Subject: Quadcopter kit for our clubs, 500 a year

Hello,

We run after-school technology clubs and keep their aircraft flying from our own repair budget. We need a quadcopter kit with a propeller guard, which pupils build, tune, program and then fly. We would take 500 a year.

Ready to fly, it should weigh 580 g and hover for 0.16 h on one pack, at about 130 W. Racing lessons need a thrust of at least twice the weight. On our test stand, one motor at a time should reach 26,000 rpm. The built aircraft goes into a locker bay 370 mm square and 120 mm high. A flat sideways push of 50 N, from a wall or a palm, must not bring the guard into a propeller. We fly in gyms and schoolyards, in dry weather, at 0 to 35 °C.

It has to take what we already own:
- 14.8 V, 1.5 Ah lithium polymer packs, 76 x 35 x 30 mm, 165 g, with XT60 plugs
- 5-inch propellers (130 mm over the tips) with a 5 mm bore, held by M5 nuts
- boards with M3 holes on a 30.5 mm square

Pupils need a live picture from a camera that can be set from level to at least 30° up, position holding indoors and out, telemetry, lap timing and programming over USB.

Beginners crash. A teacher must be able to replace any broken frame or guard part in 15 minutes with hand tools and no soldering, and no such part should cost us more than €10. The whole kit should cost no more than €600 at the works.

The maker will be a small sheet-working and electronics shop. It can't cut carbon fibre laminate, and there is no money for moulds.

Kind regards,
Head of equipment

**Design reasoning**

## What the brief turns into

- **Energy.** The pack holds 14.8 V x 1.5 Ah = 22.2 Wh. At 130 W that is 0.171 h to empty, so 0.16 h uses 94% of it. Mass matters everywhere.
- **Guard.** A flat push touches the guard at every level, so with two tiers each takes 25 N.
- **Repair.** Frame and guard must come apart into small, cheap pieces, with the motors left on their leads.

## Layout: propellers, body and fence

| Choice | Option | Result |
|---|---|---|
| Motor diagonal | 210 mm | Tips strike the front standoffs, whose near face is 58 mm from the motor axis |
| | 300 mm | Just fits 370 mm, but the free arm grows from 92.5 to 117.5 mm and is twice as soft |
| | **250 mm** | Tips clear the standoffs by 9.6 mm |
| Frame | One-piece cross | One broken arm means stripping all four motors and the boards |
| | **Four arms** | One arm is replaced alone |
| Guard | Full ring round each propeller | A ring at 75.5 mm radius runs through the front standoffs |
| | **Outer fence** | 1.2 m of strip per tier against 1.9 m |
| Pack | Between the plates | The board screws already reach 28 mm above the deck, so the body would be about 60 mm high |
| | Underneath | Needs legs over 30 mm long |
| | **On top** | Quick to change, strapped to the roof |

The body is two plates 35 mm apart and 39 mm wide, just wider than the pack. The pack sits 8 mm forward of centre, to balance the transmitter, whip and satellite receiver at the tail.

## Arms that draw out from under the boards

Each arm is 17 x 5 mm phenolic laminate, clamped between the bottom plate and a small clamp plate by two M3 screws. The root is forked round the inner screw. With the outer screw out and the inner one eased, the arm slides outward. The board screws are countersunk, so their heads don't catch it.

The four inner arm nuts lie under the boards. Loose, they would turn with their screws, and the roof and boards would have to come off before the clamp plate could. A 2 mm nut plate, glued to the deck, therefore holds each of them by two flats, and the clamp plate comes off from below. It adds 1.4 g.

Hovering takes 1.56 N from each motor at an estimated 12,000 rpm, so at 26,000 rpm one motor lifts 1.56 x (26/12)² = 7.3 N. At the outer screw hole, 7.3 x 92.5 / 57.5 mm³ = 12 MPa, against the 100 MPa or so that the laminate bears in bending. Stiffness matters more: 92.5³ / (3 x 10,000 x 177) = 0.15 mm per newton.

A 3 mm arm in 7075 aluminium would be half as stiff again. It would add about 15 g to the set and put metal under the motor leads. I keep the laminate, which is lighter and insulates.

## A fence that works as one ring

Each motor clamps a guard corner with three spokes. Twelve posts, four arcs and eight rails complete the two tiers. The propellers turn between the tiers, with 8 mm from tip to post.

A spoke is 4.5 x 1.5 mm. If one spoke took 25 N at the upper rail, 29 mm above it, the post would lean 725 N mm x 61 x 29 / (71,000 x 1.27) = 14 mm and touch the propeller. So the upper arcs and rails tie all twelve post tops together. With that sharing I estimate 3 mm at an end post under the full 50 N.

Phenolic is about a seventh as stiff, and would move some 20 mm. The guard is therefore aluminium. The lone spoke would see 725 / 1.69 = 430 MPa. 7075-T6, which yields at about 500 MPa, bears that; 6061-T6, at about 275 MPa, doesn't.

## Motors, propellers and current

I buy 2205 outrunners of 2,300 rpm/V, which give 4.15 mN m per ampere, or 0.11 N m at 26 A. Hovering takes an estimated 0.02 N m at 12,000 rpm. At 26,000 rpm that becomes 0.02 x (26/12)² = 0.094 N m. The back-EMF is then 11.3 V, which leaves 3.5 V for resistance.

This needs a shallow pitch of 2.8 inches. At 4.5 inches I would expect about 40 A. The motor's own bearings carry the thrust. There is no reducer. Left-hand and right-hand studs let propeller drag tighten each nut.

Four motors at 26 A would draw 104 A through a 60 A plug, so the flight controller limits the pack to 45 A. At 638 g, hovering takes 130 x (638 / 580)^1.5 = 150 W. Thrust follows power to the two-thirds: (666 / 150)^(2/3) = 2.7 times the weight.

## Camera, boards and wiring

The 19 mm camera hangs between two cheeks. One screw each side is the pivot. A second runs in an arc slot and stops the tilt at 0 and 40°. Nylon washers hold the angle by friction.

The speed controller and flight controller sit one above the other on silicone grommets. Motor leads run along the arms under a tie. The supply plug is at the front, away from the compass on the tail. The only socket that gives pack voltage to a module is three-way, so no 5 V plug enters it. The whip's socket is nutted into a printed bracket on the rear standoffs, which keeps a knock off the transmitter board.

## Pieces and processes

No piece that the shop makes needs a mould.

| Piece | Material | Process | What it asks of the shape |
|---|---|---|---|
| Arms, bottom, clamp, nut and top plates, cheeks | Phenolic laminate, 1.5 to 5 mm | Routed, drilled | Round-ended slots and rounded inside corners |
| Guard corners, arcs, rails | 7075-T6, 1.5 mm | Laser-cut, anodised | Flat; rails deburred on a brush, since tumbling bends them |
| Standoffs, guard posts | 6061-T6 rod, 5 mm | Turned, tapped | One diameter, M3 at both ends |
| Aerial bracket | PA12 | Powder-printed | Play in the bores |
| Battery pad | EPDM, 4 mm | Laser-cut | Flat |
| Two boards | FR4 | Etched, reflowed | 4 mm holes on a 30.5 mm square |

Motors, propellers, camera, radios, sensors, pack, plugs and fasteners are bought.

## Building and mending it

1. The shop glues the nut plate and the inner arm nuts to the deck with epoxy, kept off the threads. It does the same on spare bottom plates, since the epoxy takes hours to set. The outer arm screws stand up through the clamp plate; the arms and then the deck drop over them. The outer nuts go on, and the inner screws are driven from below.
2. Guard corners and motors go on, then the boards, and the motor leads are soldered.
3. Tail bracket, sensors, camera and roof follow.
4. The fence is closed, then propellers and pack are fitted.

To change an arm, the teacher takes out four motor screws, cuts the tie, frees the arm screws and draws the arm out. The motor stays on its leads.

## Check against the brief

| Target | Verdict |
|---|---|
| 580 g | Missed: about 638 g estimated; listed bought items alone are 372 g; would the clubs accept that, since 580 g leaves only 208 g for the rest? |
| 0.16 h at 130 W | Missed: with the extra mass the pack is empty after 22.2 / 150 = 0.148 h, or 0.12 h with the usual fifth left in it; would that do? |
| Thrust twice the weight | To be tested; 2.7 calculated |
| 26,000 rpm, one motor | To be tested; 0.094 N m needed, 0.11 available |
| Locker 370 x 370 x 120 mm | Met: 334 x 334 x 105 mm, with the lead loop |
| 50 N flat push | To be tested; 3 mm of 8 estimated |
| 0 to 35 °C, dry | To be tested; see cooling below |
| Packs, propellers, board holes | Met for the fit of packs and propellers, though two of the four studs take only left-hand nuts; not yet for boards: the grommets need 4 mm board holes, and boards with plain M3 holes need 6 mm spacers between them instead, which aren't in the model yet; propellers steeper than 2.8 inches won't reach full speed within the motor's current |
| Camera to 30° | Met: 0 to 40° |
| Picture, position holding, telemetry, laps, USB | Hardware on board fitted; to be tested in flight; do the clubs have a matching hand transmitter, screen and lap gate? |
| 15-minute repair, no solder | To be tested for arms, guard and clamp plate, whose eight screws take 8 x 2 x 0.5 = 8 minutes at an estimated half minute each way, and for roof, standoffs, aerial bracket and cheeks, with ten screws or 10 minutes at most; missed for the bottom plate with its glued nut plate, since roof and boards must come off first; may it take longer? |
| €600 kit, €10 parts | Not costed; flat sheet parts, four separate arms and a guard in small repeated pieces serve both |
| 500 a year, no carbon, no moulds | No carbon and no moulds: met, by the table of pieces; 500 a year, or two each working day: not shown until the shop's hours per kit are worked out |

Weak spots, all still open:
- The fence stops walls and bodies. Fingers can still enter between the tiers or from above. Mesh would veil the camera and cost thrust, so propellers may turn only while everyone stands behind a net, and must come off for programming at the bench. The kit's manual, still to be written, must say so on its first page; do the clubs have such nets for gym and yard?
- A vertical load of about 25 N in the middle of one rail bends it for good. A 2 mm rail would bear (2 / 1.5)² x 25 = 44 N; do the clubs want it, at more weight?
- The laminate arms put the first frame vibrations at an estimated 36 to 42 Hz, which limits how sharply the controller can be tuned. If position holding suffers in the flight tests, the arms must go to 6 mm, which is (6 / 5)³ = 1.7 times as stiff.
- At 45 A the speed controller needs the propellers' wash; in still air it would overheat. A thermistor between its bridges therefore reports over the motor signal lines, and the flight controller lowers the limit from 45 A at 90 °C to 12 A at 110 °C, just above the 150 / 14.8 = 10 A of hovering. Whether that acts in time is to be tested.
- The pack has no fuse, and pulling the plug is the only hard isolation. This need is missed. A fuse at the supply plug must pass 45 A and clear a short; loaded to three quarters, it is rated 45 / 0.75 = 60 A. Still to be worked out are its type, which must break the pack's short-circuit current, and its place, since the two supply leads lie side by side with no room for a holder.

The model below doesn't have the fuse or the 6 mm board spacers yet. Next:
1. Settle the fuse's type and place and fit it; then test the fuse, the temperature limit and the glued arm nuts. Release waits for all three.
2. Add the spacers, write the manual, weigh the kit again, cost it, work out the shop's hours per kit, run the tests still open above and get the clubs' answers, also before release.

design.py (build123d, millimetres) builds the pieces and their assembly, and ends with product, the parts list, where each made piece names the folder of its shop programs. Its other words: bodies: what moves as one, the first standing still; joins: how the copies of a body hold; joints: a tree, each at 0 in the pose drawn; holds_by: the pair that keeps a setting, or hand, or load; stops: copies that meet at the end of a range; cables: drawn only; order: each copy with the way it comes from, and how far; show: about six seconds of the product at work; in_place: wound, tied or threaded where it sits; yearly: how many are made in a year; spec: the ratings, loads, sizes and flows of such a product; drives: what moves each axis; balances: it walks, flies, swims or balances; tolerances: datums, sizes and fits that matter, by piece. Part 1 of 2:

FILE: design.py
"""An educational 5-inch quadcopter with a two-tier propeller guard. The nose points to -x."""
import math

from build123d import *


# ---- Sheet and fasteners
LAMINATE = "phenolic laminate"
GUARD_SHEET = "aluminium 7075-T6"
PLATE_T, TOP_T, ARM_T = 2, 1.5, 5
M3, M2 = 3, 2
M3_CLEAR, M2_CLEAR = 3.2, 2.3
STACK_SCREW_L, SUNK_HEAD_D, SUNK_HEAD_H, COUNTERSINK_D = 30, 5.6, 1.3, 5.8  # DIN 965 M3
CUTTER_R = 2  # least inside radius of a routed outline
LOCK_NUT_H = 4  # ISO 10511 M3

# ---- Arms: x runs outward from the middle of the aircraft
MOTOR_R = 125
ARM_W, ARM_ROOT, ARM_FLARE, ARM_TIP = 17, 0.3, 104, 146
PAD_W, PAD_FROM, PAD_TO, FORK_TIP_R = 28, 118, 131, 0.8
ARM_INNER, STACK, ARM_OUTER = 15, 30.5, 46  # sides of the three screw squares
NUT_PLATE, NUT_SLOT = (28, 24), (9, 5.6)  # each slot holds an inner arm nut by two flats
SHAFT_HOLE = 8  # under the motor
MOTOR_HOLES = (16, 19)  # the standard cross of four M3
MOTOR_CLOCK = 45  # the cross is turned so that the leads leave along the arm
TIE_R, TIE_W, TIE_T, TIE_HEAD = 80, 2.5, 0.9, (4.7, 5, 3.6)
FOOT_R, FOOT_D, FOOT_H = 100, 10, 5  # landing pads

# ---- Body
BODY_W, BODY_H = 39, 35
POST_D, POST_CHAMFER = 5, 0.3
POST_TAP, POST_DRILL, TAP_DRILL = 8, 9.5, 2.5
PINCH = 0.05  # camera cheeks and aerial bracket stand proud of the standoffs, so that the top plate clamps them
STANDOFFS = [(-68, 14), (-35, 16), (36, 16), (65, 12)]  # x, y of each pair
TOP_NOSE, TOP_TAIL, TOP_CORNER = -72.5, 70, 5.5
NOTCH_X, NOTCH_W, NOTCH_R = -51.5, 16.5, 5
TAIL_SCOOP, TAIL_SCOOP_R = 2.5, 11
SLOT_W = 2.1
TOP_SLOTS = [(-42, -23, 4.7), (-18.5, 11, 4.7), (15, 26.5, 4.7), (31, 53.5, 4.7), (-35.5, -21.5, 9.6), (21, 35, 9.6), (38, 56, 9.6)]  # from x, to x, y
STRAP_SLOT, STRAP_SLOT_W = (-18.5, 17, 14.4), 3
CHEEK_X, CHEEK_SLOT, CHEEK_SLOT_W, SPARE_CHEEK_Y = -56.5, 10, PLATE_T + 0.3, 15.7
AERIAL_HOLE_X, AERIAL_HOLE_D = 58, 6.5
TIE_HOLE, TIE_HOLE_D = (65.5, 4.7), 2
DECK_NOSE, DECK_TAIL, DECK_NOTCH, DECK_NOTCH_W, WAIST_R = -74, 69, 4, 15, 12
DECK_SLOTS = [(16, 26, 4.7), (31, 41.5, 4.7), (21, 33, 9.6)]
WINDOW_X, WINDOW = -33.5, (13, 22)
WAIST_HOLE_Y, WAIST_HOLE = 12, (7, 4.5)

# ---- Guard: x runs outward from the motor axis
GUARD_R, GUARD_FAN, GUARD_H, GUARD_T = 75.5, 45, 26, 1.5
GUARD_HUB_D, SPOKE_W, ARC_W, EYE_D, RAIL_W, GUSSET_R = 29, 4.5, 3.6, 6.6, 6, 3

# ---- Motor 2205, 2300 rpm/V, bought wound and balanced: z runs up from its mounting face
BELL_D, SEAT_Z, SEAT_D = 28, 18, 11
BASE_D, BASE_T, SCALLOP_R, SCALLOP_AT = 25.6, 3, 6, 13  # the standard 2205 base: a screw that stands through it cuts the coils
MOTOR_SCREW_L, MOTOR_WASHER_D, MOTOR_WASHER_T = 10, 7, 0.5  # a captive ISO 10673 washer ends the screw flush in the base
COLUMN_D, COLUMN_TOP, SHAFT_D, SHAFT_PLAY, CLIP_D, CLIP_T = 10, 13.5, 4, 0.1, 6, 1
STATOR_D, STATOR_Z, STATOR_H, YOKE_D, TEETH, TOOTH_W, SHOE_T, SLOT_GAP = 22, 6.5, 5, 13, 12, 1.8, 0.7, 1.4
COIL_W, COIL_OVER = 3.4, 1.7
POLES, AIR_GAP, MAGNET_H, MAGNET_GAP = 14, 0.25, 6, 0.8
RING_BORE, RING_Z, CAP_CEILING = 26, 5.5, 14.5
SEAM_Z, SEAM_W, CAP_BEVEL, CAP_DECK_Z = 13.5, 0.3, 1, 16.5
CAP_WINDOWS, CAP_SPOKE_W, CAP_WINDOW_R, CAP_WINDOW_FILLET = 6, 2.4, (6.5, 12), 1.4
SEAT_GROOVES, SEAT_GROOVE = 12, 0.4  # the seat's teeth bite the propeller's hub
STUD_D, STUD_PITCH, STUD_L, STUD_THREAD, STUD_CHAMFER = 5, 0.8, 15, 10, 0.4  # M5; two full threads stand through the lock nut

# ---- Propeller, bought moulded and balanced, drawn turning anticlockwise: z runs up from its seat
BLADES, HUB_D, HUB_H, HUB_EDGE, PROP_BORE = 3, 13.5, 7, 0.3, STUD_D + 0.05
HUB_POCKET_R, HUB_POCKET_W, HUB_POCKET_AT, HUB_POCKET_ARC, HUB_POCKET_H = 4.6, 1.5, 68, 24, 5  # between the blades' roots
TRAILING_EDGE, CAMBER = 0.2, 0.05
AEROFOIL = [(0, 0), (0.02, 0.39), (0.09, 0.76), (0.3, 1), (0.55, 0.83), (0.8, 0.44), (1, 0)]  # share of the chord, share of the thickness
BLADE = [  # radius; y and z of the leading edge; y and z of the trailing edge; thickness
    (3.5, 4.6, 4.4, -4.9, 1.7, 4.6),
    (6, 5.3, 4.9, -3.9, 1.6, 3.7),
    (9, 6.1, 5.5, -3.1, 1.4, 2.8),
    (13, 7.0, 6.0, -3.0, 1.0, 2.3),
    (19, 8.5, 6.5, -4.4, 0.5, 1.9),
    (26, 9.6, 6.6, -5.2, 0.5, 1.6),
    (34, 10.1, 6.5, -4.7, 1.7, 1.35),
    (42, 9.9, 6.3, -3.6, 2.8, 1.1),
    (50, 8.9, 6.1, -2.5, 3.6, 0.9),
    (56, 7.3, 5.9, -1.8, 4.1, 0.7),
    (60, 5.4, 5.7, -1.5, 4.5, 0.55),
    (63, 3.0, 5.5, -1.4, 4.8, 0.4),
    (65, 0.3, 5.4, -1.5, 5.1, 0.3),
]
NUT_FLANGE_D, NUT_AF, NUT_H, NUT_RING_D = 11.8, 8, 6, 6.2

# ---- Camera: the origin is its pivot
CAMERA_X, CAMERA_UP, CAMERA_W, CAMERA_FRONT, CAMERA_BACK = -51, 22, 19, 6, 8
LENS_D, LENS_RING_D, LENS_FRONT, LENS_RING_L, CAMERA_TAP = 12, 14.5, 20, 5.5, 3.5
WASHER_T, TILT, TILT_R = 0.3, 40, 5.6  # a second screw runs in an arc slot and ends the tilt
CHEEK_FRONT, CHEEK_FOOT, CHEEK_BACK, TAB_W, RELIEF_R = -13.5, 3.5, 9.5, 8.2, 1  # the tabs' corners clear the slots' round ends
CHEEK_Y = CAMERA_W / 2 + WASHER_T + PLATE_T / 2

# ---- Boards
BOARD_T, BOARD_HOLE, BOARD_CORNER = 1.6, 4, 2
ESC_SIZE, ESC_TAB, FC_SIZE = (60, 40), (9, 16), (37, 37)  # the tab takes the supply leads and the shunt
GROMMET_D, GROMMET_H, STACK_SPACER, SPACER_D = 6, 6, 2, 6
PHASE_X, PHASE_YS, PHASE_HOLE = 28, (8.7, 12.9, 17.1), 1.6
SUPPLY_PAD, SUPPLY_HOLE, RIBBON_X = (35.5, 4.4), 3, -0.5
SOCKET_UP = 1.5  # middle of a JST SH mouth above its board
SOCKETS = {  # on the flight controller: the edge's outward angle, the place along it, the side (1 above)
    "esc": (90, -5.5, 1), "usb": (90, 5.6, 1), "telemetry": (0, 7.9, 1), "gnss": (0, 0, -1), "video": (0, -8.4, 1),
    "camera": (180, 7.7, 1), "flow": (180, -7.7, 1), "receiver": (180, 7.7, -1), "transponder": (180, -7.7, -1),
}

# ---- Video transmitter, its whip and the bracket that carries both on the rear standoffs
VTX_SIZE, VTX_SOCKET_AT, VTX_SOCKET = (20, 18), (-20, -6), (2.9, 5, 4.3)  # three-way JST SH, entered from above
SMA_D, SMA_PITCH, SMA_L, SMA_GRIP, SMA_AF, SMA_SHOULDER, SMA_NUT_H, SMA_UP = 6.35, 0.706, 10, 5, 7.9, 2, 1.8, 8  # 1/4-36 UNS bulkhead socket
BRACKET_H, BRACKET_WALL, BRACKET_POCKET, SLEEVE_D, STAY_W, PRINT_PLAY, LEAD_IN = 15, 3, 1.5, 8, 6, 0.25, 0.4
WHIP_D, WHIP_TIP_D, WHIP_HINGE, WHIP_L, WHIP_RISE = 9, 7.5, 24, 73, 10  # it ends inside the guard

# ---- Battery on the top plate, and its plug
BATTERY, BATTERY_X, BATTERY_R, PACK_VOLTS = (76, 35, 30), -8, 3, 14.8
PACK_AMPS = 45  # the flight controller's limit on all four motors together
STRAP_X, STRAP_W, STRAP_T, GRIP_PAD, PAD_WINDOW = -1, 20, 1.5, (70, 24, 4), (56, 12)
XT60_AT, XT60_UP, XT60, XT60_PINS, XT60_PIN_D = (-31, -24), 7, (15.6, 8.2), 7.2, 3.5  # at the front, far from the compass on the tail
XT60_MALE, XT60_SHROUD, XT60_WALL, XT60_GRIP = 20, 7, 0.7, 12  # with the sheaths over their solder cups
LEAD_TIE_UP, LEAD_BUNDLE_AT, LEAD_BUNDLE_D = 31, 9, 13.5  # the supply leads are tied to a standoff
LEAD_RUN_UP, LEAD_BENDS = 15.6, {1: ((27, -8), (23, -24)), -1: ((31.5, -9.5), (27, -28.6))}  # plus and minus lie side by side, out of the left side and forward

# ---- Radios and sensors
GNSS_X, GNSS = 56, (18, 18, 7)
GNSS_SOCKET_Y, GNSS_LOOM_Y, GNSS_LOOM_DOWN, GNSS_LOOP = -3, -6.7, 8.5, 6  # its loom goes round the top plate's tail, between stay and standoff
FLOW_X, FLOW = -56, (16, 21, 4)
TRANSPONDER_X, TRANSPONDER = -55, (16, 14, 4.5)
RECEIVER_X, RECEIVER = -18, (16, 11, 4)
TELEMETRY_AT, TELEMETRY_TURN, TELEMETRY = (45, -9), 25, (26, 13, 4)
PHASE_WIRE, SUPPLY_WIRE, LOOM = 1.8, 4.5, 1.6  # 20 AWG and 12 AWG silicone; bundles of 28 AWG
BEND = 3.5  # a cable's bend radius, in diameters

# ---- Heights above the floor
Z_ARM = FOOT_H
Z_CLAMP = Z_ARM - PLATE_T
Z_BOTTOM = Z_ARM + ARM_T
Z_DECK = Z_BOTTOM + PLATE_T
Z_MOTOR = Z_BOTTOM + GUARD_T
Z_TOP = Z_DECK + BODY_H
Z_ARC = Z_MOTOR + GUARD_H
Z_GROMMETS = [Z_DECK + LOCK_NUT_H + STACK_SPACER + k * (GROMMET_H + STACK_SPACER) for k in (0, 1)]
Z_ESC, Z_FC = (z + (GROMMET_H - BOARD_T) / 2 for z in Z_GROMMETS)
Z_BATTERY = Z_TOP + TOP_T + GRIP_PAD[2]
Z_CAMERA = Z_DECK + CAMERA_UP

# name, direction of the arm, sense seen from above (1 anticlockwise), direction of the first blade
ROTORS = [("front left", 225, 1, 92), ("front right", 135, -1, 11), ("rear right", 45, 1, 57), ("rear left", 315, -1, 85)]
ARM_ANGLES = [rotor[1] for rotor in ROTORS]
MOTOR_PITCH = MOTOR_R * math.sqrt(2)
ON_FLOOR = (Align.CENTER, Align.CENTER, Align.MIN)
HANGING = (Align.CENTER, Align.CENTER, Align.MAX)


def polar(radius, angle):
    return radius * math.cos(math.radians(angle)), radius * math.sin(math.radians(angle))


def both_sides(points):
    return [(x, side * y) for x, y in points for side in (1, -1)]


def square(side):
    """The corners of a screw square, in the order of the arms."""
    return [polar(side / math.sqrt(2), angle) for angle in ARM_ANGLES]


def corners(sketch, test):
    return [v for v in sketch.vertices() if test(v.X, v.Y)]


def slots(rows, width):
    """A sketch of lengthwise slots on both sides of the middle line."""
    with BuildSketch() as sketch:
        for start, end, y in rows:
            with Locations(*both_sides([((start + end) / 2, y)])):
                SlotOverall(end - start, width)
    return sketch.sketch


def motor_mount():
    """A sketch of the shaft opening and four slots that take either spacing of the motor's cross."""
    with BuildSketch() as sketch:
        Circle(SHAFT_HOLE / 2)
        with PolarLocations(sum(MOTOR_HOLES) / 4, 4, MOTOR_CLOCK):
            SlotCenterToCenter((MOTOR_HOLES[1] - MOTOR_HOLES[0]) / 2, M3_CLEAR)
    return sketch.sketch


MOTOR_SCREWS = [polar(MOTOR_HOLES[k % 2] / 2, MOTOR_CLOCK + 90 * k) for k in range(4)]
GUARD_POSTS = [polar(GUARD_R, k * GUARD_FAN) for k in (-1, 0, 1)]
ARM_SCREWS = square(ARM_INNER) + square(ARM_OUTER)
CAMERA_SCREWS = [Pos(x, 0, 0) * Rot(-90 * side, 0, 0) for side in (1, -1) for x in (0, TILT_R)]
CHEEK_SLOTS = [(CHEEK_X - CHEEK_SLOT / 2, CHEEK_X + CHEEK_SLOT / 2, y) for y in (CHEEK_Y, SPARE_CHEEK_Y)]


# ======== Frame
def make_arm():
    half = [(ARM_ROOT + ARM_W / 2, ARM_W / 2), (ARM_FLARE, ARM_W / 2), (PAD_FROM, PAD_W / 2), (PAD_TO, PAD_W / 2)]
    with BuildPart() as arm:
        with BuildSketch() as plan:
            Polygon((ARM_ROOT, 0), *[(x, -y) for x, y in half], (ARM_TIP, 0), *half[::-1], align=None)
            fillet(corners(plan, lambda x, y: x > ARM_TIP - 1), 7)
            fillet(corners(plan, lambda x, y: abs(y) > PAD_W / 2 - 0.1), 14)
            fillet(corners(plan, lambda x, y: abs(x - ARM_FLARE) < 0.1), 20)
            fillet(corners(plan, lambda x, y: ARM_ROOT + 1 < x < ARM_W), CUTTER_R)
            # The root is forked: with its outer screw out and the inner one eased, an arm draws out from under the boards
            SlotCenterToCenter(ARM_INNER * math.sqrt(2), M3_CLEAR, mode=Mode.SUBTRACT)
            fillet(corners(plan, lambda x, y: x < M3_CLEAR), FORK_TIP_R)
            with Locations((MOTOR_R, 0)):
                add(motor_mount(), mode=Mode.SUBTRACT)
        extrude(amount=ARM_T)
        with Locations((ARM_OUTER / math.sqrt(2), 0)):
            Hole(M3_CLEAR / 2)
    return arm.part


def cross(width):
    """A sketch of four round-ended lobes that reach the outer arm screws."""
    with BuildSketch() as sketch:
        for angle in (45, -45):
            SlotCenterToCenter(ARM_OUTER * math.sqrt(2), width, rotation=angle)
    return sketch.sketch


def make_bottom_plate():
    nose = [(-ARM_W, BODY_W / 2), (DECK_NOSE + 1.5, BODY_W / 2), (DECK_NOSE - 0.5, DECK_NOTCH_W / 2), (DECK_NOSE + DECK_NOTCH, DECK_NOTCH)]
    with BuildPart() as plate:
        with BuildSketch() as plan:
            Polygon(*nose, *[(x, -y) for x, y in nose[::-1]], align=None)
            with Locations(((ARM_W + DECK_TAIL) / 2, 0)):
                Rectangle(DECK_TAIL - ARM_W, BODY_W)
            Rectangle(2 * ARM_W, ARM_W)
            add(cross(ARM_W))
            fillet(corners(plan, lambda x, y: abs(x) < 0.1), WAIST_R)
            fillet(corners(plan, lambda x, y: abs(abs(y) - BODY_W / 2) < 0.1 and ARM_OUTER / 2 < abs(x) < ARM_OUTER), CUTTER_R)
            fillet(corners(plan, lambda x, y: abs(y) > BODY_W / 2 - 0.1 and abs(x) > DECK_TAIL - 1), TOP_CORNER)
            fillet(corners(plan, lambda x, y: x < DECK_NOSE), 1)
            fillet(corners(plan, lambda x, y: abs(abs(y) - DECK_NOTCH) < 0.01 and x < 0), 4)
            add(slots(DECK_SLOTS, SLOT_W), mode=Mode.SUBTRACT)
            add(slots(CHEEK_SLOTS, CHEEK_SLOT_W), mode=Mode.SUBTRACT)
            with Locations((WINDOW_X, 0)):
                RectangleRounded(*WINDOW, NOTCH_R, mode=Mode.SUBTRACT)
            with Locations(*both_sides([(0, WAIST_HOLE_Y)])):
                RectangleRounded(*WAIST_HOLE, CUTTER_R, mode=Mode.SUBTRACT)
        extrude(amount=PLATE_T)
        with Locations(*ARM_SCREWS, *both_sides(STANDOFFS)):
            Hole(M3_CLEAR / 2)
        with Locations(Plane.XY.rotated((180, 0, 0))), Locations(*square(STACK)):  # the stack screws' heads lie flush over the arms
            CounterSinkHole(M3_CLEAR / 2, COUNTERSINK_D / 2, counter_sink_angle=90)
    return plate.part


def make_clamp_plate():
    """Lies under the arm roots"""
    with BuildPart() as plate:
        with BuildSketch() as plan:
            add(cross(ARM_W))
            fillet(corners(plan, lambda x, y: min(abs(x), abs(y)) < 0.1), WAIST_R)
        extrude(amount=PLATE_T)
        with Locations(*ARM_SCREWS):
            Hole(M3_CLEAR / 2)
    return plate.part


def make_nut_plate():
    """Glued to the deck under the boards, so that the inner arm screws can be turned from below"""
    with BuildPart() as plate:
        with BuildSketch():
            RectangleRounded(*NUT_PLATE, CUTTER_R)
            with Locations(*square(ARM_INNER)):
                SlotOverall(*NUT_SLOT, mode=Mode.SUBTRACT)
        extrude(amount=PLATE_T)
    return plate.part


def make_top_plate():
    with BuildPart() as plate:
        with BuildSketch() as plan:
            with Locations(((TOP_NOSE + TOP_TAIL) / 2, 0)):
                Rectangle(TOP_TAIL - TOP_NOSE, BODY_W)
            with Locations((TOP_NOSE, 0)):
                RectangleRounded(2 * (NOTCH_X - TOP_NOSE), NOTCH_W, NOTCH_R, mode=Mode.SUBTRACT)
            with Locations((TOP_TAIL - TAIL_SCOOP + TAIL_SCOOP_R, 0)):
                Circle(TAIL_SCOOP_R, mode=Mode.SUBTRACT)
            fillet(corners(plan, lambda x, y: x < TOP_NOSE + 0.1 or x > TOP_TAIL - 0.1), TOP_CORNER)
            add(slots(TOP_SLOTS, SLOT_W), mode=Mode.SUBTRACT)
            add(slots(CHEEK_SLOTS, CHEEK_SLOT_W), mode=Mode.SUBTRACT)
            add(slots([STRAP_SLOT], STRAP_SLOT_W), mode=Mode.SUBTRACT)
        extrude(amount=TOP_T)
        with Locations(*both_sides(STANDOFFS)):
            Hole(M3_CLEAR / 2)
        with Locations((AERIAL_HOLE_X, 0)):
            Hole(AERIAL_HOLE_D / 2)
        with Locations(*both_sides([TIE_HOLE])):
            Hole(TIE_HOLE_D / 2)
    return plate.part


def make_camera_cheek():
    """Drawn flat: x along the body from the camera's pivot, y up from the deck."""
    tab_x, height = CHEEK_X - CAMERA_X, BODY_H + PINCH
    with BuildPart() as cheek:
        with BuildSketch() as plan:
            Polygon((CHEEK_FRONT, 0), (CHEEK_FOOT, 0), (CHEEK_FOOT, 8), (CHEEK_BACK, CAMERA_UP), (CHEEK_FOOT, height), (CHEEK_FRONT, height), align=None)
            fillet(corners(plan, lambda x, y: 1 < y < height - 1), 10)
            with Locations((tab_x, -PLATE_T)):
                Rectangle(TAB_W, PLATE_T + BODY_H + TOP_T, align=(Align.CENTER, Align.MIN))
            with Locations(*[(tab_x + side * (TAB_W / 2 + RELIEF_R), y) for side in (1, -1) for y in (0, height)]):
                Circle(RELIEF_R, mode=Mode.SUBTRACT)  # reliefs let the shoulders seat
            with BuildLine():
                play = math.degrees((M2_CLEAR - M2) / 2 / TILT_R)
                swing = CenterArc((0, CAMERA_UP), TILT_R, -play, 2 * play - TILT)
            SlotArc(swing, M2_CLEAR, mode=Mode.SUBTRACT)
        extrude(amount=PLATE_T)
        with Locations((0, CAMERA_UP)):
            Hole(M2_CLEAR / 2)
    return cheek.part


def make_aerial_bracket():
    """Slides over the rear standoffs and takes the whip's load off the transmitter. The origin lies on the deck between them"""
    posts, front = both_sides([(0, STANDOFFS[-1][1])]), -BRACKET_WALL / 2 - BRACKET_POCKET
    with BuildPart() as bracket:
        with BuildSketch():
            with Locations(*posts):
                Circle(SLEEVE_D / 2)
            with Locations((front, 0)):
                Rectangle(BRACKET_WALL + BRACKET_POCKET, 2 * STANDOFFS[-1][1], align=(Align.MIN, Align.CENTER))
        extrude(amount=BRACKET_H)
        with BuildSketch(Plane.YZ):  # a stay up to the top plate keeps it down
            with Locations((0, BRACKET_H)):
                Trapezoid(2 * STAY_W, BODY_H + PINCH - BRACKET_H, 80, align=(Align.CENTER, Align.MIN))
        extrude(amount=BRACKET_WALL / 2, both=True)
        with Locations(Plane.XY.rotated((180, 0, 0))), Locations(*posts):
            CounterSinkHole((POST_D + PRINT_PLAY) / 2, (POST_D + PRINT_PLAY) / 2 + LEAD_IN, counter_sink_angle=90)
        with BuildSketch(Plane.YZ.offset(front)):  # the socket's hexagon can't turn in this pocket
            with Locations((0, SMA_UP)):
                RegularPolygon((SMA_AF + 2 * PRINT_PLAY) / 2, 6, major_radius=False)
        extrude(amount=BRACKET_POCKET, mode=Mode.SUBTRACT)
        with Locations(Plane.YZ), Locations((0, SMA_UP)):
            Hole((SMA_D + PRINT_PLAY) / 2)
    return bracket.part


def make_battery_pad():
    """Non-slip sheet that lifts the pack off the top plate's screw heads"""
    with BuildPart() as pad:
        with BuildSketch():
            RectangleRounded(*GRIP_PAD[:2], 3)
            RectangleRounded(*PAD_WINDOW, 3, mode=Mode.SUBTRACT)
        extrude(amount=GRIP_PAD[2])
    return pad.part


def make_landing_pad():
    with BuildPart() as pad:
        Cylinder(FOOT_D / 2, FOOT_H, align=HANGING)
        fillet(pad.edges().group_by(Axis.Z)[0], 1.5)
    return pad.part


def post(length):
    with BuildPart() as pillar:
        Cylinder(POST_D / 2, length, align=ON_FLOOR)
        chamfer(pillar.edges().filter_by(GeomType.CIRCLE), POST_CHAMFER)
        with Locations(Plane.XY.offset(length), Plane.XY.rotated((180, 0, 0))):
            Hole(M3 / 2, POST_TAP)
            Hole(TAP_DRILL / 2, POST_DRILL)
    return pillar.part


def make_body_standoff():
    return post(BODY_H)


def make_guard_post():
    return post(GUARD_H)


# ======== Guard
def guard_band():
    """A sketch of the quarter ring that runs through a corner's posts."""
    with BuildSketch() as band:
        with BuildLine():
            middle = CenterArc((0, 0), GUARD_R, -GUARD_FAN, 2 * GUARD_FAN)
        SlotArc(middle, ARC_W)
    return band.sketch


def hollow_corners(sketch):
    """The vertices at which a sketch turns inward, each of which takes a radius."""
    face = sketch.faces()[0]
    inside = lambda v: sum(face.is_inside((v.X + dx, v.Y + dy)) for dx, dy in (polar(0.2, 15 * k + 4) for k in range(24)))
    return [v for v in sketch.vertices() if inside(v) > 13]


def make_guard_corner():
    with BuildPart() as corner:
        with BuildSketch() as plan:
            add(guard_band())
            Circle(GUARD_HUB_D / 2)
            with PolarLocations(GUARD_R / 2, 3, -GUARD_FAN, 2 * GUARD_FAN, endpoint=True):
                Rectangle(GUARD_R, SPOKE_W)
            fillet(corners(plan, lambda x, y: GUARD_R / 2 < math.hypot(x, y) < GUARD_R - ARC_W / 2 + 0.01), GUSSET_R)
            with Locations(*GUARD_POSTS):
                Circle(EYE_D / 2)
            fillet(hollow_corners(plan), CUTTER_R)
            add(motor_mount(), mode=Mode.SUBTRACT)
        extrude(amount=GUARD_T)
        with Locations(*GUARD_POSTS):
            Hole(M3_CLEAR / 2)
    return corner.part


def make_guard_arc():
    with BuildPart() as arc:
        with BuildSketch() as plan:
            add(guard_band())
            with Locations(*GUARD_POSTS):
                Circle(EYE_D / 2)
            fillet(hollow_corners(plan), GUSSET_R)
        extrude(amount=GUARD_T)
        with Locations(*GUARD_POSTS):
            Hole(M3_CLEAR / 2)
    return arc.part


def make_guard_rail():
    with BuildPart() as rail:
        with BuildSketch():
            SlotCenterToCenter(MOTOR_PITCH, RAIL_W)
        extrude(amount=GUARD_T)
        with Locations((MOTOR_PITCH / 2, 0), (-MOTOR_PITCH / 2, 0)):
            Hole(M3_CLEAR / 2)
    return rail.part


# ======== Motor
def section(points):
    """A sketch in the XZ plane through (diameter, z) points, for revolving."""
    with BuildSketch(Plane.XZ) as sketch:
        Polygon(*[(d / 2, z) for d, z in points], align=None)
    return sketch.sketch


def make_motor_base():
    """The two ball bearings in its column are left undrawn"""
    with BuildPart() as base:
        Cylinder(BASE_D / 2, BASE_T, align=ON_FLOOR)
        with PolarLocations(SCALLOP_AT, 4):  # ways for the leads and the cooling air
            Cylinder(SCALLOP_R, BASE_T, align=ON_FLOOR, mode=Mode.SUBTRACT)
        with Locations(*MOTOR_SCREWS):
            Hole(M3 / 2)
        Cylinder(COLUMN_D / 2, COLUMN_TOP, align=ON_FLOOR)
        Hole((SHAFT_D + SHAFT_PLAY) / 2)
    return base.part


def cap_windows():
    """A sketch of the cooling windows between the bell's spokes."""
    with BuildSketch() as windows:
        Circle(CAP_WINDOW_R[1])
        Circle(CAP_WINDOW_R[0], mode=Mode.SUBTRACT)
        with PolarLocations(BELL_D / 4, CAP_WINDOWS, 180 / CAP_WINDOWS):
            Rectangle(BELL_D / 2, CAP_SPOKE_W, mode=Mode.SUBTRACT)
        fillet(windows.vertices(), CAP_WINDOW_FILLET)
    return windows.sketch


def make_motor_bell():
    """Cap, flux ring, magnets, shaft and clip turn as one."""
    bore, magnet_z, top, c = STATOR_D + 2 * AIR_GAP, STATOR_Z + (STATOR_H - MAGNET_H) / 2, SEAT_Z + STUD_L, STUD_CHAMFER
    with BuildPart() as bell:
        revolve(section([(0, -CLIP_T), (CLIP_D, -CLIP_T), (CLIP_D, -SHAFT_PLAY), (SHAFT_D, -SHAFT_PLAY), (SHAFT_D, COLUMN_TOP), (CLIP_D, COLUMN_TOP), (CLIP_D, CAP_CEILING),
                         (RING_BORE, CAP_CEILING), (RING_BORE, RING_Z), (BELL_D, RING_Z), (BELL_D, SEAM_Z - SEAM_W), (BELL_D - 2 * SEAM_W, SEAM_Z), (BELL_D, SEAM_Z + SEAM_W),
                         (BELL_D, CAP_DECK_Z - CAP_BEVEL), (BELL_D - 2 * CAP_BEVEL, CAP_DECK_Z), (SEAT_D, CAP_DECK_Z), (SEAT_D, SEAT_Z),
                         (STUD_D, SEAT_Z), (STUD_D, top - c), (STUD_D - 2 * c, top), (0, top)]), Axis.Z)
        extrude(cap_windows(), amount=SEAT_Z, mode=Mode.SUBTRACT)
        with BuildSketch(Plane.XY.offset(magnet_z)):
            Circle(RING_BORE / 2)
            Circle(bore / 2, mode=Mode.SUBTRACT)
            with PolarLocations(RING_BORE / 2, POLES):
                Rectangle(2 * (RING_BORE - bore), MAGNET_GAP, mode=Mode.SUBTRACT)
        extrude(amount=MAGNET_H)
        with Locations((0, 0, SEAT_Z)), PolarLocations(SEAT_D / 2, SEAT_GROOVES):
            Box(STUD_D - 1, SEAT_GROOVE, SEAT_GROOVE, rotation=(45, 0, 0), mode=Mode.SUBTRACT)
    return bell.part


def make_stator_core():
    with BuildPart() as core:
        with BuildSketch(Plane.XY.offset(STATOR_Z)):
            Circle(STATOR_D / 2)
            Circle(STATOR_D / 2 - SHOE_T, mode=Mode.SUBTRACT)
            with PolarLocations(STATOR_D / 2, TEETH, 180 / TEETH):
                Rectangle(4 * SHOE_T, SLOT_GAP, mode=Mode.SUBTRACT)
            with PolarLocations((STATOR_D - SHOE_T) / 4, TEETH):
                Rectangle((STATOR_D - SHOE_T) / 2, TOOTH_W)
            Circle(YOKE_D / 2)
            Circle(COLUMN_D / 2, mode=Mode.SUBTRACT)
        extrude(amount=STATOR_H)
    return core.part


def make_stator_winding():
    start, end = YOKE_D / 2 + 0.1, STATOR_D / 2 - SHOE_T - 0.2
    with BuildPart() as coil:
        with BuildSketch(Plane.YZ.offset(start)):
            with Locations((0, STATOR_Z + STATOR_H / 2)):
                RectangleRounded(COIL_W, STATOR_H + 2 * COIL_OVER, 1.5)
                Rectangle(TOOTH_W, STATOR_H, mode=Mode.SUBTRACT)
        extrude(amount=end - start)
    with BuildPart() as winding:
        with PolarLocations(0, TEETH):
            add(coil.part)
        with Locations((0, 0, STATOR_Z - 0.7)):
            Torus(start + 0.1, 0.5)  # the links from coil to coil
    return winding.part


def sleeve(bore, outside, length):
    with BuildPart() as ring:
        Cylinder(outside / 2, length, align=ON_FLOOR)
        Hole(bore / 2)
    return ring.part


# ======== Propeller
def blade_section(row):
    """An aerofoil with a round nose, laid about its cambered middle line."""
    x, lead_y, lead_z, trail_y, trail_z, thickness = row
    lead, chord = Vector(x, lead_y, lead_z), Vector(0, trail_y - lead_y, trail_z - lead_z)
    up = chord.cross(Vector(1, 0, 0)).normalized()
    back, belly = ([lead + chord * share + up * (4 * CAMBER * chord.length * share * (1 - share) + side * max(thickness * full, TRAILING_EDGE * share) / 2)
                    for share, full in AEROFOIL] for side in (1, -1))
    way = [math.sqrt(share) for share, _ in AEROFOIL]
    skin = Edge.make_spline(back[:0:-1] + belly, parameters=[-t for t in way[:0:-1]] + way)
    return Face(Wire([skin, Edge.make_line(belly[-1], back[-1])]))


def blade():
    """Its root flares into the hub."""
    with BuildPart() as one:
        loft([blade_section(row) for row in BLADE])
    return one.part


def propeller(hand):
    with BuildPart() as prop:
        Cylinder(HUB_D / 2, HUB_H, align=ON_FLOOR)
        fillet(prop.edges().filter_by(GeomType.CIRCLE), HUB_EDGE)
        with PolarLocations(0, BLADES):
            add(blade())
        with BuildSketch():
            with BuildLine():
                middle = CenterArc((0, 0), HUB_POCKET_R, HUB_POCKET_AT - HUB_POCKET_ARC / 2, HUB_POCKET_ARC)
            with PolarLocations(0, BLADES):
                SlotArc(middle, HUB_POCKET_W)
        extrude(amount=HUB_POCKET_H, mode=Mode.SUBTRACT)
        Hole(PROP_BORE / 2)
        if hand < 0:
            mirror(about=Plane.XZ, mode=Mode.REPLACE)
    return prop.part


def make_propeller_ccw():
    return propeller(1)


def make_propeller_cw():
    return propeller(-1)


def make_propeller_nut():
    with BuildPart() as nut:
        revolve(section([(0, 0), (NUT_FLANGE_D, 0), (NUT_FLANGE_D, 0.8), (NUT_AF, 1.7), (NUT_AF - 0.3, NUT_H - 0.6), (NUT_AF - 1.2, NUT_H), (0, NUT_H)]), Axis.Z)
        with BuildSketch():
            RegularPolygon(NUT_AF / 2, 6, major_radius=False)
        extrude(amount=NUT_H - 1.9)
        with Locations((0, 0, NUT_H)):
            CounterBoreHole(STUD_D / 2, NUT_RING_D / 2, 0.3)  # the nylon ring lies below the crimped rim
    return nut.part


# ======== Boards and their mounts
def board(size, holes=(), tab=None):
    with BuildPart() as bare:
        with BuildSketch() as plan:
            Rectangle(*size)
            if tab:
                with Locations(((size[0] + tab[0]) / 2, 0)):
                    Rectangle(*tab)
            fillet(plan.vertices(), BOARD_CORNER)
        extrude(amount=BOARD_T)
        with Locations(*square(STACK)):
            Hole(BOARD_HOLE / 2)
        for places, diameter in holes:
            with Locations(*places):
                Hole(diameter / 2)
    return bare.part


def make_speed_controller():
    phases = both_sides([(end * PHASE_X, y) for end in (1, -1) for y in PHASE_YS])
    return board(ESC_SIZE, [(phases, PHASE_HOLE), (both_sides([SUPPLY_PAD]), SUPPLY_HOLE)], ESC_TAB)


def make_flight_controller():
    return board(FC_SIZE)


def make_grommet():
    low, high = (GROMMET_H - BOARD_T) / 2, (GROMMET_H + BOARD_T) / 2
    with BuildPart() as grommet:
        revolve(section([(M3, 0), (GROMMET_D - 1, 0), (GROMMET_D, 0.7), (GROMMET_D, low), (BOARD_HOLE, low), (BOARD_HOLE, high), (GROMMET_D, high),
                         (GROMMET_D, GROMMET_H - 0.7), (GROMMET_D - 1, GROMMET_H), (M3, GROMMET_H)]), Axis.Z)
    return grommet.part


def make_stack_spacer():
    return sleeve(M3_CLEAR, SPACER_D, STACK_SPACER)


# ======== Camera, radios and sensors
def make_camera():
    with BuildPart() as case:
        with BuildSketch(Plane.YZ.offset(-CAMERA_FRONT)):
            RectangleRounded(CAMERA_W, CAMERA_W, 2)
        extrude(amount=CAMERA_FRONT + CAMERA_BACK)
        chamfer(case.faces().sort_by(Axis.X)[0].edges(), 1.5)
        with Locations(*[(x, 0, CAMERA_W / 2) for x in (-3.5, -1.5)]):
            Box(0.8, CAMERA_W - 6, 1, mode=Mode.SUBTRACT)  # ribbed top
        with BuildSketch(Plane.YZ.offset(-CAMERA_FRONT)):
            Circle(LENS_RING_D / 2)
        extrude(amount=-2.5)
        with Locations(Plane.YZ.rotated((0, 0, 180)).offset(CAMERA_FRONT + 2.5)):
            Hole(LENS_D / 2, 6)  # M12 lens holder
        with Locations(*[place * Pos(0, 0, CAMERA_W / 2) for place in CAMERA_SCREWS]):
            Hole(M2 / 2, CAMERA_TAP)
    return case.part


def make_camera_lens():
    with BuildPart() as lens:
        with BuildSketch(Plane.YZ.offset(3.5 - CAMERA_FRONT)):
            Circle(LENS_D / 2)
        extrude(amount=CAMERA_FRONT - 3.5 - LENS_FRONT)
        with BuildSketch(Plane.YZ.offset(-LENS_FRONT)):
            Circle(LENS_RING_D / 2)
        extrude(amount=LENS_RING_L)
        chamfer(lens.faces().sort_by(Axis.X)[0].edges(), 0.4)
        with BuildSketch(Plane.YZ.offset(-LENS_FRONT)):
            Circle(LENS_D / 2)
        extrude(amount=0.4, mode=Mode.SUBTRACT)  # the front glass lies behind the rim
    return lens.part


def make_camera_washer():
    return sleeve(2.2, 5, WASHER_T)


def make_video_transmitter():
    """Drawn along x from the shoulder of its bulkhead socket."""
    with BuildPart() as unit:
        with BuildSketch(Plane.YZ):
            RegularPolygon(SMA_AF / 2, 6, major_radius=False)
        extrude(amount=-SMA_SHOULDER)
        with BuildSketch(Plane.YZ):
            Circle(SMA_D / 2)
        extrude(amount=SMA_L)
        with Locations((-SMA_SHOULDER - VTX_SIZE[0] / 2, 0)):
            Box(*VTX_SIZE, BOARD_T, align=HANGING)
            Box(11, VTX_SIZE[1] - 3, 2.5, align=ON_FLOOR)  # screening can
        with Locations(VTX_SOCKET_AT):
            Box(*VTX_SOCKET, align=ON_FLOOR)
    return unit.part


def make_aerial_nut():
    with BuildPart() as nut:
        with BuildSketch():
            RegularPolygon(SMA_AF / 2, 6, major_radius=False)
        extrude(amount=SMA_NUT_H)
        Hole(SMA_D / 2)
    return nut.part


def make_video_aerial():
    """Drawn along z from the mouth of its SMA nut; the whip leans toward -x from its knuckle."""
    with BuildPart() as whip:
        revolve(section([(0, 2), (WHIP_D, 2), (WHIP_D, 22), (WHIP_TIP_D + 0.4, 40), (WHIP_TIP_D, WHIP_L), (0, WHIP_L)]), Axis.Z)
        fillet(whip.edges().group_by(Axis.Z)[-1], 2)
        Sphere(WHIP_D / 2 - 1)
    with BuildPart() as aerial:
        Cylinder(WHIP_D / 2, WHIP_HINGE + 1, align=ON_FLOOR)
        with Locations((0, 0, WHIP_HINGE - 5)):
            Box(WHIP_D, 3.6, 7, align=(Align.MAX, Align.CENTER, Align.MIN), mode=Mode.SUBTRACT)  # the knuckle's slot
        with Locations(Location((0, 0, WHIP_HINGE), (0, -WHIP_RISE, 0))):
            add(whip.part)
        Cylinder(SMA_D / 2, SMA_GRIP, align=ON_FLOOR, mode=Mode.SUBTRACT)
    return aerial.part


def radio(size, aerial_d, aerial_l):
    """A sleeved board that hangs from z = 0, with its aerial along +x."""
    with BuildPart() as unit:
        Box(*size, align=(Align.MIN, Align.CENTER, Align.MAX))
        fillet(unit.edges().filter_by(Axis.X), 1.2)
        with BuildSketch(Plane.YZ.offset(size[0])):
            with Locations((0, -size[2] / 2)):
                Circle(aerial_d / 2)
        extrude(amount=aerial_l)
    return unit.part


def make_control_receiver():
    return radio(RECEIVER, 3, 38)


def make_telemetry_radio():
    return radio(TELEMETRY, 3.6, 34)


def make_gnss_receiver():
    with BuildPart() as unit:
        Box(*GNSS[:2], GNSS[2] - 4, align=ON_FLOOR)
        fillet(unit.edges().filter_by(Axis.Z), 2)
        with BuildSketch(Plane.XY.offset(GNSS[2] - 4)):
            RectangleRounded(GNSS[0] - 3, GNSS[1] - 3, 2)  # ceramic patch
        extrude(amount=4)
    return unit.part


def make_flow_sensor():
    with BuildPart() as unit:
        Box(*FLOW, align=HANGING)
        fillet(unit.edges().filter_by(Axis.Z), 2)
        with Locations((0, 4.5, -FLOW[2])):
            Cylinder(3, 2.5, align=HANGING)  # optical flow lens
        with Locations((0, -5, -FLOW[2])):
            Box(5, 3, 1.5, align=HANGING)  # laser rangefinder
    return unit.part


def make_lap_transponder():
    with BuildPart() as unit:
        Box(*TRANSPONDER, align=ON_FLOOR)
        fillet(unit.edges().filter_by(Axis.Z), 1.5)
        with BuildSketch(Plane.YZ.offset(-TRANSPONDER[0] / 2)):
            with Locations((0, TRANSPONDER[2] / 2)):
                Circle(1.5)  # infrared lamp
        extrude(amount=-3)
    return unit.part


# ======== Supply
def make_battery():
    with BuildPart() as pack:
        Box(*BATTERY, align=ON_FLOOR)
        fillet(pack.edges(), BATTERY_R)
    return pack.part


def make_battery_strap():
    """Runs under the top plate (z = 0), up through its two long slots and round the pack."""
    slot, side, low = STRAP_SLOT[2] - STRAP_SLOT_W / 2, BATTERY[1] / 2, Z_BATTERY - Z_TOP
    half = [(slot, 0), (slot, TOP_T), (side, low + 0.6 * BATTERY_R), (side, low + BATTERY[2])]
    with BuildSketch() as room:
        Polygon(*half, *[(-y, z) for y, z in half[::-1]], align=None)
        fillet(corners(room, lambda y, z: z > low), BATTERY_R)
    with BuildPart() as strap:
        with BuildSketch(Plane.YZ):
            add(room.sketch)
            offset(amount=STRAP_T)
            add(room.sketch, mode=Mode.SUBTRACT)
            with Locations((side + 1.5 * STRAP_T, low + BATTERY[2] / 2)):
                Rectangle(STRAP_T, BATTERY[2] - 2 * BATTERY_R)  # the hook end laps over the loop end
        extrude(amount=STRAP_W / 2, both=True)
    return strap.part


def xt60_key(inset):
    """A sketch of the XT60 outline, keyed by two cut corners."""
    with BuildSketch() as key:
        Rectangle(XT60[0] - 2 * inset, XT60[1] - 2 * inset)
        chamfer(key.vertices().group_by(Axis.X)[0], 2.4 - inset / 2)
        fillet(key.vertices().group_by(Axis.X)[-1], 1.4 - inset)
    return key.sketch


def make_supply_plug():
    """XT60 male on the speed controller's leads, which enter at z = 0; its mouth looks up."""
    with BuildPart() as plug:
        extrude(xt60_key(0), amount=XT60_MALE)
        with BuildSketch(Plane.XY.offset(XT60_MALE)):
            add(xt60_key(XT60_WALL))
        extrude(amount=-XT60_SHROUD, mode=Mode.SUBTRACT)
        with GridLocations(XT60_PINS, 0, 2, 1):
            Cylinder(XT60_PIN_D / 2, XT60_MALE - 1, align=ON_FLOOR)
    return plug.part


def make_battery_plug():
    """XT60 female, in the supply plug's coordinates."""
    with BuildPart() as plug:
        with BuildSketch(Plane.XY.offset(XT60_MALE)):
            add(xt60_key(XT60_WALL))
            with GridLocations(XT60_PINS, 0, 2, 1):
                Circle(XT60_PIN_D / 2, mode=Mode.SUBTRACT)
        extrude(amount=-XT60_SHROUD)
        with BuildSketch(Plane.XY.offset(XT60_MALE)):
            add(xt60_key(0))
        extrude(amount=XT60_GRIP)
    return plug.part


def make_cable_tie():
    """Closed round an arm (z = 0 is the arm's underside) and the three leads above it."""
    half = [(ARM_W / 2, 0), (ARM_W / 2, ARM_T), (1.5 * PHASE_WIRE + 0.3, ARM_T + PHASE_WIRE)]
    with BuildPart() as tie:
        with BuildSketch(Plane.YZ):
            room = Polygon(*half, *[(-y, z) for y, z in half[::-1]], align=None)
            offset(amount=TIE_T)
            add(room, mode=Mode.SUBTRACT)
        extrude(amount=TIE_W / 2, both=True)
        Box(*TIE_HEAD, align=HANGING)
    return tie.part


def make_lead_tie():
    """Closed round a standoff (the z axis) and the two supply leads that climb past it."""
    tangent = math.degrees(math.acos((LEAD_BUNDLE_D - POST_D) / 2 / LEAD_BUNDLE_AT))
    rounds = [(0, POST_D / 2), (-LEAD_BUNDLE_AT, LEAD_BUNDLE_D / 2)]
    half = [Vector(x, 0) + polar(r, tangent) for x, r in rounds]
    with BuildSketch() as room:
        Polygon(*half, *[(p.X, -p.Y) for p in half[::-1]], align=None)
        for x, r in rounds:
            with Locations((x, 0)):
                Circle(r)
    with BuildPart() as tie:
        with BuildSketch():
            add(room.sketch)
            offset(amount=TIE_T)
            add(room.sketch, mode=Mode.SUBTRACT)
        extrude(amount=TIE_W / 2, both=True)
        with Locations(Location((POST_D / 2 + TIE_T / 2, 0, 0), (0, 90, 0))):
            Box(*TIE_HEAD, align=ON_FLOOR)
    return tie.part


# ======== Screws and nuts
def screw(d, length, head_d, head_h, key, dome):
    with BuildPart() as bolt:
        with BuildSketch(Plane.XZ):
            with BuildLine():
                rim = 0.15 * head_h if dome else 0.9 * head_h
                crown = (0.65 * key if dome else head_d / 2 - 0.1 * head_h, head_h)
                Polyline(crown, (0, head_h), (0, -length), (0.4 * d, -length), (d / 2, 0.1 * d - length), (d / 2, 0), (head_d / 2, 0), (head_d / 2, rim))
                RadiusArc(crown, (head_d / 2, rim), head_d / 2)
            make_face()
        revolve(axis=Axis.Z)
        with BuildSketch(Plane.XY.offset(head_h)):
            RegularPolygon(key / 2, 6, major_radius=False)
        extrude(amount=-0.6 * head_h, mode=Mode.SUBTRACT)
    return bolt.part


def make_m3_screw(length):
    return screw(M3, length, 5.7, 1.65, 2, True)  # ISO 7380


def make_motor_screw():
    """With its captive washer; the origin is the middle of the washer's face that bears on the arm."""
    with BuildPart() as bolt:
        Cylinder(MOTOR_WASHER_D / 2, MOTOR_WASHER_T, align=ON_FLOOR)
        with Locations((0, 0, MOTOR_WASHER_T)):
            add(make_m3_screw(MOTOR_SCREW_L))
    return bolt.part


def make_camera_screw():
    return screw(M2, 5, 3.8, 2, 1.5, False)  # ISO 4762


def make_stack_screw():
    """Countersunk; the origin is the top of its head."""
    with BuildPart() as bolt:
        revolve(section([(0, 0), (0, -STACK_SCREW_L), (0.8 * M3, -STACK_SCREW_L), (M3, 0.1 * M3 - STACK_SCREW_L), (M3, -SUNK_HEAD_H), (SUNK_HEAD_D, 0)]), Axis.Z)
        with BuildSketch():
            RegularPolygon(1, 6, major_radius=False)
        extrude(amount=-SUNK_HEAD_H, mode=Mode.SUBTRACT)
    return bolt.part


def make_lock_nut():
    with BuildPart() as nut:
        with BuildSketch():
            RegularPolygon(5.5 / 2, 6, major_radius=False)
        extrude(amount=2.4)
        Cylinder(2.6, LOCK_NUT_H, align=ON_FLOOR)
        fillet(nut.edges().group_by(Axis.Z)[-1], 0.4)
        Hole(M3 / 2)
    return nut.part


# ======== Places
UP, DOWN = Rot(0, 0, 0), Rot(180, 0, 0)  # where a screw's head is
ARMS = [Rot(0, 0, angle) for angle in ARM_ANGLES]
MOTORS = [arm * Pos(MOTOR_R, 0, Z_MOTOR) for arm in ARMS]
BELLS = [Pos(*polar(MOTOR_R, angle), Z_MOTOR) * Rot(0, 0, blade) for _, angle, _, blade in ROTORS]
SIDES = [Rot(0, 0, 90 * k) * Pos(0, MOTOR_PITCH / 2 + GUARD_R, 0) for k in range(4)]
CAMERA = Pos(CAMERA_X, 0, Z_CAMERA)
BRACKET = Pos(STANDOFFS[-1][0], 0, Z_DECK)
TRANSMITTER = BRACKET * Pos(-BRACKET_WALL / 2, 0, SMA_UP)
CONTROL_RADIO = Pos(RECEIVER_X, BODY_W / 2 - RECEIVER[0], Z_TOP) * Rot(0, 0, 90)  # its aerial stands out sideways, between the right propellers
TELEMETRY_RADIO = Pos(*TELEMETRY_AT, Z_BOTTOM) * Rot(0, 0, TELEMETRY_TURN)  # its aerial stands out behind the tail, between the rear arms
PLUG = Pos(*XT60_AT, Z_TOP + XT60_UP)
TIE_POST = Vector(both_sides(STANDOFFS)[3])
LEAD_TIE = Pos(TIE_POST) * Pos(0, 0, Z_DECK + LEAD_TIE_UP) * Rot(0, 0, math.degrees(math.atan2(TIE_POST.Y - XT60_AT[1], TIE_POST.X - XT60_AT[0])))
LAPS = (GUARD_T, 0, GUARD_T)  # the rails lap over each corner's end posts


def at(points, z, way=UP):
    return [Pos(x, y, z) * way for x, y in points]

if __name__ == "__main__":
    arm, cheek, standoff, guard_post = make_arm(), make_camera_cheek(), make_body_standoff(), make_guard_post()
    guard_corner, guard_arc, guard_rail = make_guard_corner(), make_guard_arc(), make_guard_rail()
    base, core, winding, bell = make_motor_base(), make_stator_core(), make_stator_winding(), make_motor_bell()
    prop_ccw, prop_cw, prop_nut = make_propeller_ccw(), make_propeller_cw(), make_propeller_nut()
    m3, motor_screw = {length: make_m3_screw(length) for length in (8, 14)}, make_motor_screw()
    lock_nut, stack_screw, camera_screw, washer = make_lock_nut(), make_stack_screw(), make_camera_screw(), make_camera_washer()
    grommet, stack_spacer, tie, landing_pad = make_grommet(), make_stack_spacer(), make_cable_tie(), make_landing_pad()
    assembly = Compound(children=[
        Pos(0, 0, Z_BOTTOM) * make_bottom_plate(),  # Bottom plate-1
        Pos(0, 0, Z_CLAMP) * make_clamp_plate(),  # Clamp plate-1
        Pos(0, 0, Z_DECK) * make_nut_plate(),  # Nut plate-1
        Pos(0, 0, Z_TOP) * make_top_plate(),  # Top plate-1
        *[place * Pos(0, 0, Z_ARM) * arm for place in ARMS],  # Arm
        *[place * Pos(FOOT_R, 0, Z_ARM) * landing_pad for place in ARMS],  # Landing pad
        *[place * standoff for place in at(both_sides(STANDOFFS), Z_DECK)],  # Body standoff
        *[Pos(CAMERA_X, side * CHEEK_Y + PLATE_T / 2, Z_DECK) * Rot(90, 0, 0) * cheek for side in (1, -1)],  # Camera cheek
        *[place * m3[8] for place in at(both_sides(STANDOFFS), Z_TOP + TOP_T)],  # Body screw
        *[place * m3[8] for place in at(both_sides(STANDOFFS), Z_BOTTOM, DOWN)],  # Body screw
        *[place * m3[14] for place in at(ARM_SCREWS, Z_CLAMP, DOWN)],  # Arm screw
        *[place * lock_nut for place in at(ARM_SCREWS, Z_DECK)],  # Arm nut
        *[place * stack_screw for place in at(square(STACK), Z_BOTTOM + (COUNTERSINK_D - SUNK_HEAD_D) / 2, DOWN)],  # Stack screw
        *[place * Pos(0, 0, -GUARD_T) * guard_corner for place in MOTORS],  # Guard corner
        *[place * Pos(0, 0, GUARD_H) * guard_arc for place in MOTORS],  # Guard arc
        *[place * Pos(0, 0, z) * guard_rail for z in (Z_BOTTOM - GUARD_T, Z_ARC + GUARD_T) for place in SIDES],  # Guard rail
        *[place * Pos(x, y, 0) * guard_post for place in MOTORS for x, y in GUARD_POSTS],  # Guard post
        *[place * Pos(x, y, -GUARD_T - lap) * DOWN * m3[8] for place in MOTORS for (x, y), lap in zip(GUARD_POSTS, LAPS)],  # Guard screw
        *[place * Pos(x, y, GUARD_H + GUARD_T + lap) * m3[8] for place in MOTORS for (x, y), lap in zip(GUARD_POSTS, LAPS)],  # Guard screw
        *[place * base for place in MOTORS],  # Motor base
        *[place * core for place in MOTORS],  # Stator core
        *[place * winding for place in MOTORS],  # Stator winding
        *[place * Pos(x, y, Z_ARM - Z_MOTOR) * DOWN * motor_screw for place in MOTORS for x, y in MOTOR_SCREWS],  # Motor screw
        *[place * bell for place in BELLS[0::2]],  # Motor bell CCW
        *[place * bell for place in BELLS[1::2]],  # Motor bell CW
        *[place * Pos(0, 0, SEAT_Z) * prop_ccw for place in BELLS[0::2]],  # Propeller CCW
        *[place * Pos(0, 0, SEAT_Z) * prop_cw for place in BELLS[1::2]],  # Propeller CW
        *[place * Pos(0, 0, SEAT_Z + HUB_H) * prop_nut for place in BELLS[0::2]],  # Bright propeller nut
        *[place * Pos(0, 0, SEAT_Z + HUB_H) * prop_nut for place in BELLS[1::2]],  # Black propeller nut
        *[place * Pos(TIE_R, 0, Z_ARM) * tie for place in ARMS],  # Cable tie
        Pos(0, 0, Z_ESC) * make_speed_controller(),  # Speed controller board-1
        Pos(0, 0, Z_FC) * make_flight_controller(),  # Flight controller board-1
        *[place * grommet for z in Z_GROMMETS for place in at(square(STACK), z)],  # Grommet
        *[place * stack_spacer for z in Z_GROMMETS for place in at(square(STACK), z - STACK_SPACER)],  # Stack spacer
        *[place * lock_nut for z in (Z_DECK, Z_GROMMETS[1] + GROMMET_H) for place in at(square(STACK), z)],  # Stack nut
        CAMERA * make_camera(),  # Camera-1
        CAMERA * make_camera_lens(),  # Camera lens-1
        *[CAMERA * place * Pos(0, 0, CAMERA_W / 2) * washer for place in CAMERA_SCREWS],  # Camera washer
        *[CAMERA * place * Pos(0, 0, CHEEK_Y + PLATE_T / 2) * camera_screw for place in CAMERA_SCREWS],  # Camera screw
        BRACKET * make_aerial_bracket(),  # Aerial bracket-1
        TRANSMITTER * make_video_transmitter(),  # Video transmitter-1
        TRANSMITTER * Pos(BRACKET_WALL, 0, 0) * Rot(0, 90, 0) * make_aerial_nut(),  # Aerial nut-1
        TRANSMITTER * Pos(SMA_L - SMA_GRIP, 0, 0) * Rot(0, 90, 0) * make_video_aerial(),  # Video aerial-1
        CONTROL_RADIO * make_control_receiver(),  # Control receiver-1
        TELEMETRY_RADIO * make_telemetry_radio(),  # Telemetry radio-1
        Pos(GNSS_X, 0, Z_TOP + TOP_T) * make_gnss_receiver(),  # GNSS receiver-1
        Pos(FLOW_X, 0, Z_BOTTOM) * make_flow_sensor(),  # Flow and range sensor-1
        Pos(TRANSPONDER_X, 0, Z_DECK) * make_lap_transponder(),  # Lap transponder-1
        PLUG * make_supply_plug(),  # Supply plug-1
        PLUG * make_battery_plug(),  # Battery plug-1
        LEAD_TIE * make_lead_tie(),  # Lead tie-1
        Pos(BATTERY_X, 0, Z_TOP + TOP_T) * make_battery_pad(),  # Battery pad-1
        Pos(BATTERY_X, 0, Z_BATTERY) * make_battery(),  # Battery-1
        Pos(STRAP_X, 0, Z_TOP) * make_battery_strap(),  # Battery strap-1
    ])


# ======== Wiring
def cable(d, finish, points, carried=0):
    """A cable that runs straight from point to point and bends round each corner. The camera carries so many of its last places."""
    points = [Vector(point) for point in points]
    ways = [(b - a).normalized() for a, b in zip(points, points[1:])]
    places = [(points[0], ways[0])]
    for corner, arrive, leave in zip(points[1:], ways, ways[1:]):
        half = math.radians(arrive.get_angle(leave)) / 2
        reach, inward = BEND * d * math.tan(half), BEND * d * (1 / math.cos(half) - 1)
        crown = [(corner + (leave - arrive).normalized() * inward, (arrive + leave).normalized())] * (half > math.pi / 8)
        places += [(corner - arrive * reach, arrive), *crown, (corner + leave * reach, leave)]
    places.append((points[-1], ways[-1]))
    bodies = ["frame"] * (len(places) - carried) + ["camera"] * carried
    return {"d": d, "finish": finish, "through": [[body, list(place), list(way)] for body, (place, way) in zip(bodies, places)]}


def socket(name, out=0):
    """The mouth of one of the flight controller's sockets, or a point straight out from it."""
    angle, along, side = SOCKETS[name]
    return (Rot(0, 0, angle) * Pos(FC_SIZE[0] / 2 + out, along, Z_FC + BOARD_T / 2 + side * (BOARD_T / 2 + SOCKET_UP))).position


def phase_lead(angle, k):
    """One motor lead, drawn for the rear right arm and mirrored: out of the base, along the arm, up to its pad."""
    sx, sy = (math.copysign(1, v) for v in polar(1, angle))
    lane, on_arm, on_pad = (0, -1, 1)[k] * (PHASE_WIRE + 0.1), Z_BOTTOM + PHASE_WIRE / 2, Z_ESC + BOARD_T + PHASE_WIRE / 2
    along = lambda r, z: tuple((Rot(0, 0, 45) * Pos(r, lane, z)).position)
    x, pad_y, z = PHASE_X - 1.2 * lane, PHASE_YS[2 - k], on_pad + (0, 0, 1.2)[k]
    points = [along(MOTOR_R - 8.5, Z_MOTOR + BASE_T), along(MOTOR_R - 22, on_arm), along(62, on_arm), (x, 27 + lane / 2, z), *[(x, pad_y + 2.6, z)] * (k > 0), (PHASE_X, pad_y, on_pad)]
    return cable(PHASE_WIRE, "black rubber", [(sx * x, sy * y, z) for x, y, z in points])


def supply_leads(side, finish):
    """The speed controller's lead, soldered on the bench, which runs forward along the body's left side and climbs to its plug; and the pack's lead, looped so that the plug can be drawn."""
    x, y, z = (PLUG * Pos(side * XT60_PINS / 2, 0, 0)).position
    run = [(*place, Z_DECK + LEAD_RUN_UP) for place in (*LEAD_BENDS[side], (x, LEAD_BENDS[side][-1][1]))]
    pigtail = [(SUPPLY_PAD[0], side * SUPPLY_PAD[1], Z_ESC + BOARD_T + SUPPLY_WIRE / 2), *run, *[(x, y, z - SUPPLY_WIRE)] * (side < 0), (x, y, z)]
    top, r = z + XT60_MALE + XT60_GRIP, BEND * SUPPLY_WIRE + 0.5
    loop = [(x, y + 2 * r, Z_BATTERY + BATTERY[2]), (x, y + 2 * r, top + r), (x, y, top + r), (x, y, top)]
    return [cable(SUPPLY_WIRE, finish, pigtail), cable(SUPPLY_WIRE, finish, loop)]


def loom(name, straight, points, carried=0):
    """A loom that leaves its socket on the flight controller straight for some way."""
    return cable(LOOM, "black rubber", [socket(name), socket(name, straight), *points], carried)


def entry(place, straight):
    """The last two points of a loom that runs straight into a module along its x axis."""
    return [(place * Pos(x, 0, 0)).position for x in (-straight, 0)]


# ======== Product
def copies(name, first, count=1):
    return [f"{name}-{k}" for k in range(first, first + count)]


def nth(name, n, count=1):
    """The nth set of copies of a piece: those of one rotor, or of one side."""
    return copies(name, count * (n - 1) + 1, count)


def rotor_pieces(n):
    """Bell, propeller and nut of the nth rotor."""
    names = ("Motor bell CCW", "Propeller CCW", "Bright propeller nut") if n % 2 else ("Motor bell CW", "Propeller CW", "Black propeller nut")
    return [f"{name}-{(n + 1) // 2}" for name in names]


def put(names, way, travel):
    return {"put": names, "from": list(way), "travel": travel}


def thread(male, d, pitch, start, end):
    return {"male": male, "d": d, "pitch": pitch, "from": list(start), "to": list(end)}


ABOVE, BELOW = (0, 0, 1), (0, 0, -1)


def motor_steps(n):
    motor = [f"{name}-{n}" for name in ("Motor base", "Stator core", "Stator winding")] + rotor_pieces(n)[:1]
    return [put(nth("Guard corner", n), ABOVE, 10), put(motor, ABOVE, 15), put(nth("Motor screw", n, 4), BELOW, 15)]
